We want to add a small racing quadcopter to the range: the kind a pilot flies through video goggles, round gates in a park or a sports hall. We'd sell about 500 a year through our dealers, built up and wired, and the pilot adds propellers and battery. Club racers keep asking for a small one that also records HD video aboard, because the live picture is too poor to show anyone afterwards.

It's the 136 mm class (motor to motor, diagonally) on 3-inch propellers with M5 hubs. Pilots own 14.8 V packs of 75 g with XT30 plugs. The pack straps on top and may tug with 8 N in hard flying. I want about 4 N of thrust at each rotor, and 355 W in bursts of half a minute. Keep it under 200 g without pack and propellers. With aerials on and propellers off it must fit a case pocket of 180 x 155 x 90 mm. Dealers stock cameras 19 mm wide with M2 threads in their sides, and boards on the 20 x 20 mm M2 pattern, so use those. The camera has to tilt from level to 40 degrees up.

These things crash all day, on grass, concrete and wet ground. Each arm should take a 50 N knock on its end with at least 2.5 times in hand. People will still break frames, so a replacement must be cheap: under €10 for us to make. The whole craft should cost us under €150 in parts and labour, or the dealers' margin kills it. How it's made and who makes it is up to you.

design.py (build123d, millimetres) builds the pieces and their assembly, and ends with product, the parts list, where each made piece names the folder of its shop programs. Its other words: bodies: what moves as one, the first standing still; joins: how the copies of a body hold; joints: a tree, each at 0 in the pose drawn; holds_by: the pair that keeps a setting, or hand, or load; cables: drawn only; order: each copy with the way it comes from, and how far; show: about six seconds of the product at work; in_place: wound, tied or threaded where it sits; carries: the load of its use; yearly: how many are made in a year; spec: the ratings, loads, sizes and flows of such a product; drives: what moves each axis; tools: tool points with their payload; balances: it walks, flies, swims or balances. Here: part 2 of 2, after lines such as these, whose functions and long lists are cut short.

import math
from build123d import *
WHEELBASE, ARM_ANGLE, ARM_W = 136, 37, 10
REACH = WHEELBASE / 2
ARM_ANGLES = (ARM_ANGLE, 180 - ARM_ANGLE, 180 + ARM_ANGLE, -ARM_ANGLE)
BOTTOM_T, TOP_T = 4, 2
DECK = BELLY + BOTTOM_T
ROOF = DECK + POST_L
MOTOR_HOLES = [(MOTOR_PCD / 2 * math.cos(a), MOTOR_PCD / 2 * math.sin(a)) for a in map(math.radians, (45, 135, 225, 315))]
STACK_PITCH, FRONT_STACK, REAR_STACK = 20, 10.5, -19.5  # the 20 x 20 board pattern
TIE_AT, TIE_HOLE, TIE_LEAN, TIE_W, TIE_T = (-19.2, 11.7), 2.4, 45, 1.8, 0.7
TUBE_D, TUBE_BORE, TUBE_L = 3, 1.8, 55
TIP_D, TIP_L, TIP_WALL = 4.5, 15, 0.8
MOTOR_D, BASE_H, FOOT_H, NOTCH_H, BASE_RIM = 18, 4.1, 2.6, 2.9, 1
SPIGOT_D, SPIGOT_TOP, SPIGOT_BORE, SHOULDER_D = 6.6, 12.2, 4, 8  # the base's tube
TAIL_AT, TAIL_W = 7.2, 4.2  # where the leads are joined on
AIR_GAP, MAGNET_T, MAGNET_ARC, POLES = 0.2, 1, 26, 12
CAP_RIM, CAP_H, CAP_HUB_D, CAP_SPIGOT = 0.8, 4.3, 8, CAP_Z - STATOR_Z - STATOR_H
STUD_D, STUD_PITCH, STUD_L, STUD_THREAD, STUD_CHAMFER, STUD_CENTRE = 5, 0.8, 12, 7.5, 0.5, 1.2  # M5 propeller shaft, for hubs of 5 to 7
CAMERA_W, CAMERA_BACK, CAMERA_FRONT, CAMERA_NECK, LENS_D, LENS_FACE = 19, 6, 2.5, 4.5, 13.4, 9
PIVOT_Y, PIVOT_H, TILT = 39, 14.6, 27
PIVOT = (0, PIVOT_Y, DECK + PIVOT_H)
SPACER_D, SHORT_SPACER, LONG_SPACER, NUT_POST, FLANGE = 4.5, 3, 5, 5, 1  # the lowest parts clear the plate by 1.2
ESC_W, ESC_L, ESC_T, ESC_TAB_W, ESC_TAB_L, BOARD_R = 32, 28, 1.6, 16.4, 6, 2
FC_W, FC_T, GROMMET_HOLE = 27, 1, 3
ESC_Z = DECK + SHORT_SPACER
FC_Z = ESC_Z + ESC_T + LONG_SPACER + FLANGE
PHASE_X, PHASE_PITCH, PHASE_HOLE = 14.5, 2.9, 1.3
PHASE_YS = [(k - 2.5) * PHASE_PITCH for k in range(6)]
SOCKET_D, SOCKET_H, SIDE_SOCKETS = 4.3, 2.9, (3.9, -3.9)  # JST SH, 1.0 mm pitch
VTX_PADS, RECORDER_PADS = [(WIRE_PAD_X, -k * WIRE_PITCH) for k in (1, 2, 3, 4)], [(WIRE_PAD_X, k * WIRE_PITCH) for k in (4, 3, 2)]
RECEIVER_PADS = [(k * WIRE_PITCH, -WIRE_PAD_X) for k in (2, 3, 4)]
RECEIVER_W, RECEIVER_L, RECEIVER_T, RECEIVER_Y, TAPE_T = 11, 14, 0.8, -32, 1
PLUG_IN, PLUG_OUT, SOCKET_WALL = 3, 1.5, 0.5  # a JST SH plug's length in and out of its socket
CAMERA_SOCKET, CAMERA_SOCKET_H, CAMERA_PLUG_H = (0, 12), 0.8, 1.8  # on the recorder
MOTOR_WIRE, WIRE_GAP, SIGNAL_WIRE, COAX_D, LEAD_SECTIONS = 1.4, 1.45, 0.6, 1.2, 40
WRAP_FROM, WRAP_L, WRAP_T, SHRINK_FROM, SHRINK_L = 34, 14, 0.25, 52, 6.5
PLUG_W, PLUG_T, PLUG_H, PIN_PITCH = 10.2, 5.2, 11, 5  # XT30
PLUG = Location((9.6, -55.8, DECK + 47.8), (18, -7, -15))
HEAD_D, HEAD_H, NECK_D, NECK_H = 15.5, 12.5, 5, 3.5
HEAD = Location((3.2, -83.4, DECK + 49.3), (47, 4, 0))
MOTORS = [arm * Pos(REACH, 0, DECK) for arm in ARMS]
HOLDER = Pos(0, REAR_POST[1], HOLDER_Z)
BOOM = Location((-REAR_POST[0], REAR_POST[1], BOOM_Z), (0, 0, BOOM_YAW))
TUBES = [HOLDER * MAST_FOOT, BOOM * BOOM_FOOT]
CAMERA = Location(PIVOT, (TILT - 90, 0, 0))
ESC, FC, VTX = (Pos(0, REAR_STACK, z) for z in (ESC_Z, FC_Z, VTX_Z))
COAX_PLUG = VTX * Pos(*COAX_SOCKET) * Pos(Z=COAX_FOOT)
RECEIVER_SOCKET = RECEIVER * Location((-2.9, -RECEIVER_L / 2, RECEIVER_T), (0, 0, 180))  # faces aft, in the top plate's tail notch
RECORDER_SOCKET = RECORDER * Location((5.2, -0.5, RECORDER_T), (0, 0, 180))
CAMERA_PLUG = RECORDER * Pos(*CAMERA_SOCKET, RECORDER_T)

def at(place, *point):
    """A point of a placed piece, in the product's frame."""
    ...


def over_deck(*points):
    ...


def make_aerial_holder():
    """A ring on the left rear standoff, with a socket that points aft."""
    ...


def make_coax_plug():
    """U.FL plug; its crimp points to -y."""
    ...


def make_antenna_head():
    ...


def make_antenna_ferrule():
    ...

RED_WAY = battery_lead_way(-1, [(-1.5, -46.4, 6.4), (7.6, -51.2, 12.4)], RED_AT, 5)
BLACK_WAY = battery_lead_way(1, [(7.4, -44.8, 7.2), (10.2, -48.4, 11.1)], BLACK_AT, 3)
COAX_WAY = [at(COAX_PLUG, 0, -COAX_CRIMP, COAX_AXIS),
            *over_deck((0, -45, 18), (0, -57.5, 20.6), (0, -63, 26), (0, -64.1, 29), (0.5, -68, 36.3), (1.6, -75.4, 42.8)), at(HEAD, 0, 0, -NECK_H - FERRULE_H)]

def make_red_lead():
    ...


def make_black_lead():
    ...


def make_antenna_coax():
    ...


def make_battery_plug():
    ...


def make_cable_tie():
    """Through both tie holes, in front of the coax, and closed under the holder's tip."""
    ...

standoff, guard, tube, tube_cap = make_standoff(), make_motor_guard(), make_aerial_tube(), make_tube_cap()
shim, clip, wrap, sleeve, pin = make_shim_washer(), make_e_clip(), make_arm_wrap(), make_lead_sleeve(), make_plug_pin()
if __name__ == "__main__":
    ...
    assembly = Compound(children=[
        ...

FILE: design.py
        BOOM * make_aerial_holder(),  # Aerial holder-1
        *[place * tube for place in TUBES],  # Aerial tube
        *[place * Pos(Z=TUBE_L + TIP_WALL - TIP_L) * tube_cap for place in TUBES],  # Tube cap
        HEAD * make_antenna_head(),  # Antenna head-1
        HEAD * Pos(Z=-NECK_H) * make_antenna_ferrule(),  # Antenna ferrule-1
        Pos(COAX_WAY[0]) * make_antenna_coax(),  # Antenna coax-1
        COAX_PLUG * make_coax_plug(),  # Coax plug-1
        HOLDER * Location((0, *TIE_AT), (TIE_LEAN, 0, 0)) * make_cable_tie(),  # Cable tie-1
        Pos(RED_WAY[0]) * make_red_lead(),  # Red lead-1
        Pos(BLACK_WAY[0]) * make_black_lead(),  # Black lead-1
        PLUG * make_battery_plug(),  # Battery plug-1
        *[PLUG * Pos(Y=side * PIN_PITCH / 2) * pin for side in (-1, 1)],  # Plug pin
    ])


def copies(piece, count, first=1):
    return [f"{piece}-{k}" for k in range(first, first + count)]


def share(piece, count, motor):
    """The copies of a piece that belong to one motor."""
    return copies(piece, count, count * (motor - 1) + 1)


def cable(d, finish, *stations, bodies=()):
    """A lead through stations (point, heading)."""
    on = [*bodies, *["frame"] * len(stations)]
    return {"d": d, "finish": finish, "through": [[body, [round(v, 3) for v in point], [round(v, 3) for v in Vector(way).normalized()]]
                                                  for body, (point, way) in zip(on, stations)]}


def motor_lead(angle, k):
    """Lead k (-1, 0, 1) of a motor: along the arm, then to its pad on the speed controller's edge, under the room for a USB plug."""
    side, front = math.copysign(1, math.cos(math.radians(angle))), math.sin(math.radians(angle)) > 0
    arm, v, low = Rot(Z=ARM_ANGLE if front else -ARM_ANGLE), k * WIRE_GAP, DECK + MOTOR_WIRE / 2 + 0.05
    pad_y, pad_z = REAR_STACK + PHASE_YS[k + (4 if front else 1)], ESC_Z + ESC_T + MOTOR_WIRE / 2
    along = [(REACH - TAIL_AT, DECK + 1), (SHRINK_FROM, DECK + 1), (WRAP_FROM + WRAP_L, low), (WRAP_FROM, low)] + [(27.5 + v / 2, low)] * front
    stations = [(at(arm, u, v, z), at(arm, -1, 0, 0)) for u, z in along]
    if front:
        lane = ESC_W / 2 + 2.6 - v
        stations += [((lane, 9, low), (0, -1, 0)), ((lane, 3, low), (0, -1, 0)), ((lane, pad_y + 8.5 - v * 1.5, pad_z - 0.5), (0, -1, 0.2)),
                     ((PHASE_X, pad_y, pad_z), (-1, -1, 0))]
    else:
        stations += [((PHASE_X + 6 + 0.3 * k, -19.4 + 2.1 * k, low + 3), (-1, 0.1 * k - 0.7, 0.7)), ((PHASE_X, pad_y, pad_z), (-1, 0.1 * k - 0.8, 0))]
    return cable(MOTOR_WIRE, BLACK_WIRE, *[[(side * x, y, z) for x, y, z in station] for station in stations])


def harness_wire(k, finish):
    """21 long, so that either plug goes in after the boards are stacked."""
    x, low, high = k - 3.5, ESC_Z + ESC_T + SOCKET_H / 2, FC_Z + FC_T + SOCKET_H / 2
    y = REAR_STACK + ESC_L / 2 + PLUG_OUT
    return cable(SIGNAL_WIRE, finish, ((x, y, low), AHEAD), ((x, y + 5, low + 0.5), (0, 1, 0.2)), ((x, y + 8.5, (low + high) / 2 + 0.5), ABOVE),
                 ((x, y + 5, high + 0.5), AFT), ((x, REAR_STACK + FC_W / 2 + PLUG_OUT, high), AFT))


def transmitter_wire(pad, finish):
    """Up round the transmitter's edge, clear of a USB plug."""
    (x, y), z = pad, FC_T + SIGNAL_WIRE / 2
    return cable(SIGNAL_WIRE, finish, (at(FC, x, y, z), (1, 0, 0.7)), (at(VTX, x + 2.9, y, -0.6), ABOVE), (at(VTX, x + 0.5, y, z + 0.4), LEFT),
                 (at(VTX, x - 1.5, y, z), (-1, 0, -0.3)))


def recorder_wire(k, finish):
    """Out round the stack's corner post, side by side, and down to its plug on the recorder."""
    x, z = 13.6 + 0.7 * k, FC_Z + FC_T + SIGNAL_WIRE / 2
    end = at(RECORDER_SOCKET, 1 - k, PLUG_OUT, SOCKET_H / 2)
    return cable(SIGNAL_WIRE, finish, (at(FC, *RECORDER_PADS[k], FC_T + SIGNAL_WIRE / 2), (1, 1, 0)), ((x, -9.5, z + 1), (0, 1, 0.3)),
                 ((end[0] + 3.5, -2, z + 1.5), (-1, 0.8, -0.3)), ((end[0] + 0.3, end[1] - 4.5, end[2] + 3.5), (0, 0.4, -1)), (end, AHEAD))


def receiver_wire(k, finish):
    """37 long: aft in a service loop between the holder's arms, and back to its plug. The top plate lifts 20 with the plug in."""
    (x, y), end = RECEIVER_PADS[k], at(RECEIVER_SOCKET, k - 1, PLUG_OUT, SOCKET_H / 2)
    return cable(SIGNAL_WIRE, finish, (at(FC, x, y, FC_T + SIGNAL_WIRE / 2), (0, -1, 0.5)), ((x - 0.5, -38, DECK + 13.8), AFT), ((end[0], -48, DECK + 14), AFT),
                 ((end[0], -52.5, DECK + 18), ABOVE), ((end[0], -48, end[2]), AHEAD), (end, AHEAD))


def aerial(x, tube, *way):
    """One of the receiver's two aerials; its bare tip lies loose in the tube, and draws back as the top plate lifts."""
    start = (x, RECEIVER_Y - RECEIVER_L / 2, ROOF - TAPE_T - 0.4)
    return cable(0.8, "grey plastic", (start, AFT), *[(*over_deck(point), heading) for point, heading in way],
                 *[(at(tube, 0, 0, z), Plane(tube).z_dir) for z in (-2.5, TUBE_L - 1)])


def put(what, way=None, travel=20):
    step = {"put": [what] if isinstance(what, str) else what}
    return step | {"from": list(way), "travel": travel} if way else step


def motor_steps(k):
    motor = [copy for piece, count in MOTOR_PARTS.items() for copy in share(piece, count, k)]
    return [put(f"Motor guard-{k}", BELOW), put(motor, ABOVE), put(share("Motor screw", 4, k), BELOW), {"put": [f"Lead sleeve-{k}"], "in_place": "threaded"}]


def bought(name, finish, material, grams, **more):
    return {"bought": name, "finish": finish, "material": material, "grams": grams, **more}


def thread(d, pitch, start, end, male=False):
    return {"male": male, "d": d, "pitch": pitch, "from": start, "to": end}


ABOVE, BELOW, AHEAD, AFT, RIGHT, LEFT, FOUR = (0, 0, 1), (0, 0, -1), (0, 1, 0), (0, -1, 0), (1, 0, 0), (-1, 0, 0), range(1, 5)
ROTORS = ["front right rotor", "front left rotor", "rear left rotor", "rear right rotor"]
SPIN = dict(zip(ROTORS, (1, -1, 1, -1)))  # diagonal rotors turn the same way
ORANGE, RED, NYLON, BLACK = "#f5a31f plastic", "#d8323a anodised aluminium", "#e6e3da plastic", "#18181a plastic"
BLACK_WIRE, RED_WIRE, YELLOW_WIRE, WHITE_WIRE = "black rubber", "#c8242a plastic", "#e6c13a plastic", "white plastic"
CAMERA_UNIT, ANTENNA_UNIT, PLUG_UNIT = "FPV camera 19 mm 1080p 3.3 V 0.5 W", "5.8 GHz RHCP antenna on coax with U.FL plug", "XT30 battery plug, male, 15 A, 30 A for a minute"
VTX_UNIT, RECORDER_UNIT = "video transmitter module 20x20 5.8 GHz 200 mW, 5 V 1.5 W", "HD recorder module 20x20, 5 V 2.5 W"
RECEIVER_UNIT = "radio receiver module 2.4 GHz, 4 to 5.5 V 0.2 W"
MOTOR_UNIT = "brushless outrunner motor 1407, 4000 KV, 16.8 V 12 A, M5 shaft, dynamically balanced"
MOTOR_PARTS = {"Motor base": 1, "Stator core": 1, "Winding": 1, "Bearing outer ring": 2, "Bearing inner ring": 2, "Shim washer": 2, "E-clip": 1,
               "Motor shaft": 1, "Bell cap": 1, "Rotor ring": 1, "Magnet": POLES}

product = {
    "name": "Mm FPV racing quadcopter",
    "yearly": 500,
    "pieces": {
        "Bottom plate": {"folder": "bottom_plate", "material": "FR4", "finish": "#242426 plastic"},
        "Top plate": {"folder": "top_plate", "material": "FR4", "finish": "#47484c plastic"},
        "Standoff": {"folder": "standoff", "material": "aluminium 6061-T6", "finish": "aluminium"},
        "Motor guard": {"folder": "motor_guard", "material": "TPU", "finish": ORANGE},
        "Right cheek": {"folder": "right_cheek", "material": "TPU", "finish": ORANGE},
        "Left cheek": {"folder": "left_cheek", "material": "TPU", "finish": ORANGE},
        "Antenna holder": {"folder": "antenna_holder", "material": "TPU", "finish": ORANGE},
        "Aerial holder": {"folder": "aerial_holder", "material": "TPU", "finish": ORANGE},
        "Aerial tube": {"folder": "aerial_tube", "material": "PA6", "finish": BLACK},
        "Speed controller": {"folder": "speed_controller", "material": "FR4", "finish": BLACK},
        "Flight controller": {"folder": "flight_controller", "material": "FR4", "finish": BLACK},
        "Motor base": bought(MOTOR_UNIT, RED, "aluminium 6061-T6", 1.8, threads=[thread(2, 0.4, [x, y, 0], [x, y, FOOT_H]) for x, y in MOTOR_HOLES]),
        "Stator core": bought(MOTOR_UNIT, "#3c5a44 paint", "electrical steel", 3.9),
        "Winding": bought(MOTOR_UNIT, "copper", "copper", 1.9),
        "Bell cap": bought(MOTOR_UNIT, RED, "aluminium 6061-T6", 1.7,
                           threads=[thread(STUD_D, STUD_PITCH, [0, 0, CAP_H + STUD_L], [0, 0, CAP_H + STUD_L - STUD_THREAD], male=True)]),
        "Rotor ring": bought(MOTOR_UNIT, "#262628 paint", "steel C45", 2.9),
        "Magnet": bought(MOTOR_UNIT, "nickel", "neodymium", 0.18),
        "Motor shaft": bought(MOTOR_UNIT, "steel", "stainless steel 420", 0.5),
        "Bearing outer ring": bought(MOTOR_UNIT, "steel", "bearing steel 100Cr6", 0.14),
        "Bearing inner ring": bought(MOTOR_UNIT, "steel", "bearing steel 100Cr6", 0.06),
        "Shim washer": bought(MOTOR_UNIT, "brass", "brass C260", 0.01),
        "E-clip": bought(MOTOR_UNIT, "blackened steel", "spring steel", 0.03),
        "Top screw": {"bought": "ISO7380 M3x6", "finish": "blackened steel"},
        "Bottom screw": {"bought": "ISO7380 M3x8", "finish": "blackened steel"},
        "Motor screw": {"bought": "ISO4762 M2x6", "finish": "blackened steel"},
        "Rear stack screw": {"bought": "ISO4762 M2x25", "finish": "blackened steel"},
        "Front stack screw": {"bought": "ISO4762 M2x12", "finish": "blackened steel"},
        "Camera screw": {"bought": "ISO4762 M2x4", "finish": "blackened steel"},
        "Short spacer": bought("nylon spacer M2 x 3", NYLON, "PA6", 0.04),
        "Long spacer": bought("nylon spacer M2 x 5", NYLON, "PA6", 0.07),
        "Nut post": bought("nylon hexagon spacer nut M2 x 5", NYLON, "PA6", 0.06, threads=[thread(2, 0.4, [0, 0, 0], [0, 0, NUT_POST])]),
        "Grommet": bought("silicone damping grommet M2", NYLON, "silicone", 0.03),
        "Bulk capacitor": bought("polymer capacitor 220 uF 25 V", "#55565c paint", "aluminium", 0.5),
        "Harness socket": bought("JST SH socket, 8 ways", NYLON, "PA6", 0.2),
        "Harness plug": bought("JST SH plug, 8 ways", NYLON, "PA6", 0.1),
        "Lead plug": bought("JST SH plug, 3 ways", NYLON, "PA6", 0.04),
        "Lead end": bought("tinned wire end 24 AWG with solder", "tin", "copper", 0.04),
        "Side socket": bought("JST SH socket, 4 ways", NYLON, "PA6", 0.12),
        "USB socket": bought("USB micro-B socket", "nickel", "brass C260", 0.25),
        "Transmitter board": bought(VTX_UNIT, BLACK, "FR4", 2.6),
        "Transmitter shield": bought(VTX_UNIT, "nickel", "nickel silver", 0.5),
        "Coax socket": bought(VTX_UNIT, "gold", "brass C260", 0.05),
        "Module socket": bought(VTX_UNIT, NYLON, "PA6", 0.15),
        "Recorder board": bought(RECORDER_UNIT, "#171a24 plastic", "FR4", 6),
        "Card slot": bought(RECORDER_UNIT, "nickel", "stainless steel 304", 0.6),
        "Chip capacitor": bought(RECORDER_UNIT, "#cbbf9f plastic", "ceramic", 0.02),
        "Recorder socket": bought(RECORDER_UNIT, NYLON, "PA6", 0.1),
        "Camera socket": bought(RECORDER_UNIT, BLACK, "PA6", 0.03),
        "Receiver board": bought(RECEIVER_UNIT, BLACK, "FR4", 1),
        "Receiver socket": bought(RECEIVER_UNIT, NYLON, "PA6", 0.1),
        "Receiver tape": bought("double-sided foam tape 1 mm", "#3a3a3c plastic", "foam", 0.05),
        # The camera's side threads are brass inserts, drawn as part of its case
        "Camera case": bought(CAMERA_UNIT, "#f2601c plastic", "ABS", 1.8,
                              threads=[thread(2, 0.4, [side * CAMERA_W / 2, 0, 0], [side * (CAMERA_W / 2 - 3.2), 0, 0]) for side in (1, -1)]),
        "Camera lens": bought(CAMERA_UNIT, BLACK, "ABS", 2.4),
        "Camera glass": bought(CAMERA_UNIT, "#2c3038 paint", "glass", 0.2),
        "Sensor board": bought(CAMERA_UNIT, BLACK, "FR4", 0.9),
        "Camera plug": bought("camera cable plug, 20 ways", BLACK, "PA6", 0.05),
        "Tube cap": bought("vinyl end cap 3 x 15", "#e02a28 plastic", "PVC", 0.2),
        "Antenna head": bought(ANTENNA_UNIT, "#e23a48 plastic", "PC", 2.3),
        "Antenna ferrule": bought(ANTENNA_UNIT, "nickel", "brass C360", 0.05),
        "Antenna coax": bought(ANTENNA_UNIT, "#d9b8a8 plastic", "copper", 0.5),
        "Coax plug": bought(ANTENNA_UNIT, "gold", "phosphor bronze", 0.05),
        "Cable tie": bought("cable tie 1.8 x 60", BLACK, "PA6", 0.08),
        "Red lead": bought("silicone wire 18 AWG, red", RED_WIRE, "copper", 0.8),
        "Black lead": bought("silicone wire 18 AWG, black", BLACK, "copper", 0.7),
        "Battery plug": bought(PLUG_UNIT, "#e8bc4a plastic", "PA6", 0.4),
        "Plug pin": bought(PLUG_UNIT, "gold", "brass C360", 0.3),
        "Arm wrap": bought("cloth tape 14 wide", "#2e2f30 plastic", "fabric", 0.1),
        "Lead sleeve": bought("heat-shrink sleeve 4 mm", "#2e2f30 plastic", "rubber", 0.03),
    },
    "bodies": {
        "frame": ["Bottom plate-1"],
        **{name: [f"Bell cap-{k}", f"Rotor ring-{k}", f"Motor shaft-{k}", f"E-clip-{k}", *share("Magnet", POLES, k),
                  *share("Bearing inner ring", 2, k), *share("Shim washer", 2, k)] for k, name in enumerate(ROTORS, 1)},
        "camera": ["Camera case-1", "Camera lens-1", "Camera glass-1", "Sensor board-1", *copies("Camera screw", 2)],
    },
    "joins": [
        # A motor's parts come joined. Its ring is bonded to the cap over 72 mm2, which bears 8 N m against the propeller nut's 1.6.
        *[[f"Rotor ring-{k}", f"Bell cap-{k}", "glue"] for k in FOUR],
        *[[f"Motor guard-{k}", "Bottom plate-1", "snap"] for k in FOUR],
        *[[copy, f"Motor guard-{k}", "press"] for k in FOUR for copy in share("Motor screw", 4, k)],
        # Removable thread locker on every screw that goes into metal; the nylon nuts lock themselves.
        *[[copy, f"Motor base-{k}", "glue"] for k in FOUR for copy in share("Motor screw", 4, k)],
        *[[f"{screw}-{k}", post, "glue"] for k, post in enumerate(copies("Standoff", 6), 1) for screw in ("Top screw", "Bottom screw")],
        *[[copy, "Camera case-1", "glue"] for copy in copies("Camera screw", 2)],
        *[[f"Arm wrap-{k}", "Bottom plate-1", "glue"] for k in FOUR],
        ["Right cheek-1", "Standoff-1", "press"], ["Left cheek-1", "Standoff-2", "press"],
        ["Antenna holder-1", "Standoff-5", "press"], ["Antenna holder-1", "Standoff-6", "press"], ["Aerial holder-1", "Standoff-6", "press"],
        ["Aerial tube-1", "Antenna holder-1", "press"], ["Aerial tube-2", "Aerial holder-1", "press"],
        *[[f"Tube cap-{k}", f"Aerial tube-{k}", "press"] for k in (1, 2)],
        *[[copy, "Speed controller-1", "solder"] for copy in ("Bulk capacitor-1", "Harness socket-1", "Red lead-1", "Black lead-1", *copies("Lead end", 12))],
        *[[copy, "Flight controller-1", "solder"] for copy in ("Harness socket-2", "Side socket-1", "Side socket-2", "USB socket-1")],
        *[[f"Harness plug-{k}", f"Harness socket-{k}", "press"] for k in (1, 2)],
        ["Lead plug-1", "Recorder socket-1", "press"], ["Lead plug-2", "Receiver socket-1", "press"], ["Camera plug-1", "Camera socket-1", "press"],
        ["Coax plug-1", "Coax socket-1", "press"],  # it clicks over a bead
        *[[copy, "Battery plug-1", "press"] for copy in copies("Plug pin", 2)],  # they come moulded in
        ["Plug pin-1", "Red lead-1", "solder"], ["Plug pin-2", "Black lead-1", "solder"],
        ["Receiver tape-1", "Top plate-1", "glue"], ["Receiver board-1", "Receiver tape-1", "glue"],
        ["Cable tie-1", "Antenna holder-1", "tie"], ["Cable tie-1", "Antenna coax-1", "tie"],
    ],
    "joints": [
        *[{"name": name, "type": "hinge", "on": "frame", "moves": name, "at": at(motor, 0, 0, SPIGOT_TOP / 2), "axis": [0, 0, 1]} for name, motor in zip(ROTORS, MOTORS)],
        {"name": "camera tilt", "type": "hinge", "on": "frame", "moves": "camera", "at": list(PIVOT), "axis": [1, 0, 0], "range": [-TILT, 40 - TILT],
         "holds_by": ["Camera case-1", "Right cheek-1"]},  # the left cheek is clamped alike
    ],
    # 4000 KV is 2.4 mN m an ampere, of which 0.6 A is lost in iron and bearings: 6 A rated, 12 A peak, 59,000 rpm unloaded at 14.8 V.
    "drives": [{"joint": name, "by": [f"Winding-{k}", f"Rotor ring-{k}"], "rated": 0.013, "peak": 0.027, "speed": 59000 * 6, "brake": False}
               for k, name in enumerate(ROTORS, 1)],
    "tools": [{"on": "Top plate-1", "at": [0, 0, ROOF + TOP_T], "payload_kg": 0.075}],  # the 4S 650 mAh pack
    "balances": True,
    # Battery rail, 14.8 V: 4S pack, XT30 plug, 18 AWG leads, shunt, speed controller. Hovering takes about 5 A, all motors at rating 24 A.
    #   The plug bears 15 A for good and 30 A for a minute; 48 A, all motors at peak, warms it by 20 K and the leads by 50 K in 3 s.
    #   There is no fuse: the flight controller reads shunt and pack voltage, and cuts the throttle back to those limits and at 3.3 V a cell.
    #   Each motor: three half bridges of the speed controller (20 A, of 60 A transistors), by three 24 AWG leads along its arm.
    #   A channel's processor shuts it off when a blocked rotor gives no back EMF. The board loses 2.6 W at rating, and warms by about 25 K.
    #   Flight controller, 0.4 A: by the eight-way harness (supply, two grounds, current signal, four throttle signals).
    # 5 V rail, 2 A, from the flight controller's converter, live only with the pack:
    #   transmitter 0.3 A (supply, ground, video, control), recorder and camera 0.6 A (supply, ground, video; plugged).
    # 4.5 V rail, 0.2 A, by one diode from the 5 V rail and one from USB: receiver 0.04 A (supply, ground, data; plugged), and the 3.3 V regulator.
    # 3.3 V rails, from a converter on the speed controller and that regulator on the flight controller:
    #   processors, inertial sensor, video overlay, log memory, shunt amplifier. The recorder feeds the camera by its plugged cable.
    # The rotors have no brakes or encoders. The radio's disarm switch and failsafe stop them; the plug isolates.
    "cables": [
        *[motor_lead(angle, k) for angle in ARM_ANGLES for k in (-1, 0, 1)],
        *[harness_wire(k, finish) for k, finish in enumerate([RED_WIRE, BLACK_WIRE, YELLOW_WIRE, BLACK_WIRE, *[WHITE_WIRE] * 2, *[RED_WIRE] * 2])],
        *[transmitter_wire(pad, finish) for pad, finish in zip(VTX_PADS, (YELLOW_WIRE, RED_WIRE, BLACK_WIRE, BLACK_WIRE))],
        *[recorder_wire(k, finish) for k, finish in enumerate((YELLOW_WIRE, RED_WIRE, BLACK_WIRE))],
        *[receiver_wire(k, finish) for k, finish in enumerate((WHITE_WIRE, RED_WIRE, BLACK_WIRE))],
        # The camera's cable bows aside, with slack for the whole tilt.
        cable(1.6, BLACK_WIRE, (at(CAMERA, 0, -3, -CAMERA_BACK), -Plane(CAMERA).z_dir), ((-2.5, 22, DECK + 15), (-0.2, -1, 0.2)),
              ((-2.5, 14.5, DECK + 12.5), (0.2, 0, -1)), (at(CAMERA_PLUG, 0, -1.5, CAMERA_PLUG_H - 0.5), (0, 1, -0.4)), bodies=["camera"]),
        aerial(-2, TUBES[0], ((-3, -44, 19), (-0.2, -0.5, -1)), ((-3.8, -46.4, 13.5), (-0.2, -0.3, -1)), ((-7.3, -48.2, 10.4), (-1, -0.3, 0))),
        aerial(-4.5, TUBES[1], ((-5, -43, 19), (-0.1, -0.2, -1)), ((-6, -44.3, 12.8), (-0.4, -0.6, -1))),
    ],
    "order": [
        put("Bottom plate-1"),
        *[step for k in FOUR for step in motor_steps(k)],
        put(copies("Rear stack screw", 4) + copies("Front stack screw", 4), BELOW, 30),
        put(copies("Short spacer", 8), ABOVE, 25),
        put(["Recorder board-1", "Card slot-1", "Recorder socket-1", "Camera socket-1", *copies("Chip capacitor", 6)], ABOVE),
        put(copies("Nut post", 4, 5), ABOVE),
        {"group": "speed controller", "steps": [put("Speed controller-1"), put(["Bulk capacitor-1", "Harness socket-1"], ABOVE)]},
        put("@speed controller", ABOVE, 25),
        put(copies("Lead end", 12), ABOVE),
        put(copies("Long spacer", 4), ABOVE),
        # The leads to transmitter, recorder and receiver are soldered to the flight controller before it goes in.
        {"group": "flight controller", "steps": [put("Flight controller-1"), put("Harness socket-2", ABOVE), put([*copies("Side socket", 2), "USB socket-1"], BELOW),
                                                 put(copies("Grommet", 4), ABOVE)]},
        put("@flight controller", ABOVE),
        put(copies("Harness plug", 2), AHEAD, PLUG_IN + 1),
        put("Lead plug-1", AFT, PLUG_IN + 1),
        put(copies("Short spacer", 4, 9), ABOVE),
        put(["Transmitter board-1", "Transmitter shield-1", "Coax socket-1", *copies("Module socket", 2)], ABOVE),
        put(copies("Nut post", 4), ABOVE),
        put(copies("Standoff", 6), ABOVE, 30),
        put(copies("Bottom screw", 6), BELOW),
        put(["Right cheek-1", "Left cheek-1", "Aerial holder-1"], ABOVE, 30),
        put("Antenna holder-1", ABOVE),
        put(["Camera case-1", "Camera lens-1", "Camera glass-1", "Sensor board-1"], ABOVE, 30),
        put("Camera screw-1", RIGHT, 10),
        put("Camera screw-2", LEFT, 10),
        put("Camera plug-1", ABOVE, 10),
        # The battery leads are soldered to the speed controller before it goes in, and only threaded through the holder here
        *[{"put": [copy], "in_place": "threaded"} for copy in ("Red lead-1", "Black lead-1")],
        put(["Battery plug-1", *copies("Plug pin", 2)], [round(v, 3) for v in Plane(PLUG).z_dir]),
        # The antenna comes whole, and its plug is led in through the holder's V
        put("Coax plug-1", ABOVE, 10),
        {"put": ["Antenna coax-1"], "in_place": "threaded"},
        put(["Antenna head-1", "Antenna ferrule-1"], [round(v, 3) for v in Plane(HEAD).z_dir]),
        {"put": ["Cable tie-1"], "in_place": "tied"},
        {"put": copies("Arm wrap", 4), "in_place": "wound"},
        {"group": "top plate", "steps": [put("Top plate-1"), put("Receiver tape-1", BELOW), put(["Receiver board-1", "Receiver socket-1"], BELOW)]},
        put("@top plate", ABOVE),
        put(copies("Top screw", 6), ABOVE),
        {"put": ["Lead plug-2"], "path": [[0, -10, 0], [0, 0, 20]]},
        *[put(f"{piece}-{k}", [round(v, 3) for v in Plane(place).z_dir]) for k, place in enumerate(TUBES, 1) for piece in ("Aerial tube", "Tube cap")],
    ],
    "show": [
        {"move": {"camera tilt": -TILT}, "seconds": 0.8},
        {"move": {"camera tilt": 40 - TILT}, "seconds": 1},
        {"move": {name: 360 * way for name, way in SPIN.items()}, "seconds": 1.2},
        {"move": {name: 2520 * way for name, way in SPIN.items()}, "seconds": 2.4, "steady": True},
        {"move": {"camera tilt": 0, **{name: 2880 * way for name, way in SPIN.items()}}, "seconds": 0.8},
    ],
    "carries": [{"on": ["Top plate-1"], "newtons": 8}],  # a 75 g pack in a 10 g turn
    "spec": {"grams": 165, "volts": 14.8, "watts": 355, "loads": [{"on": f"Bell cap-{k}", "newtons": 4, "way": [0, 0, 1]} for k in FOUR],
             "mates": [[f"Bell cap-{k}", "M5"] for k in FOUR]},  # the studs take the propellers' nuts
}
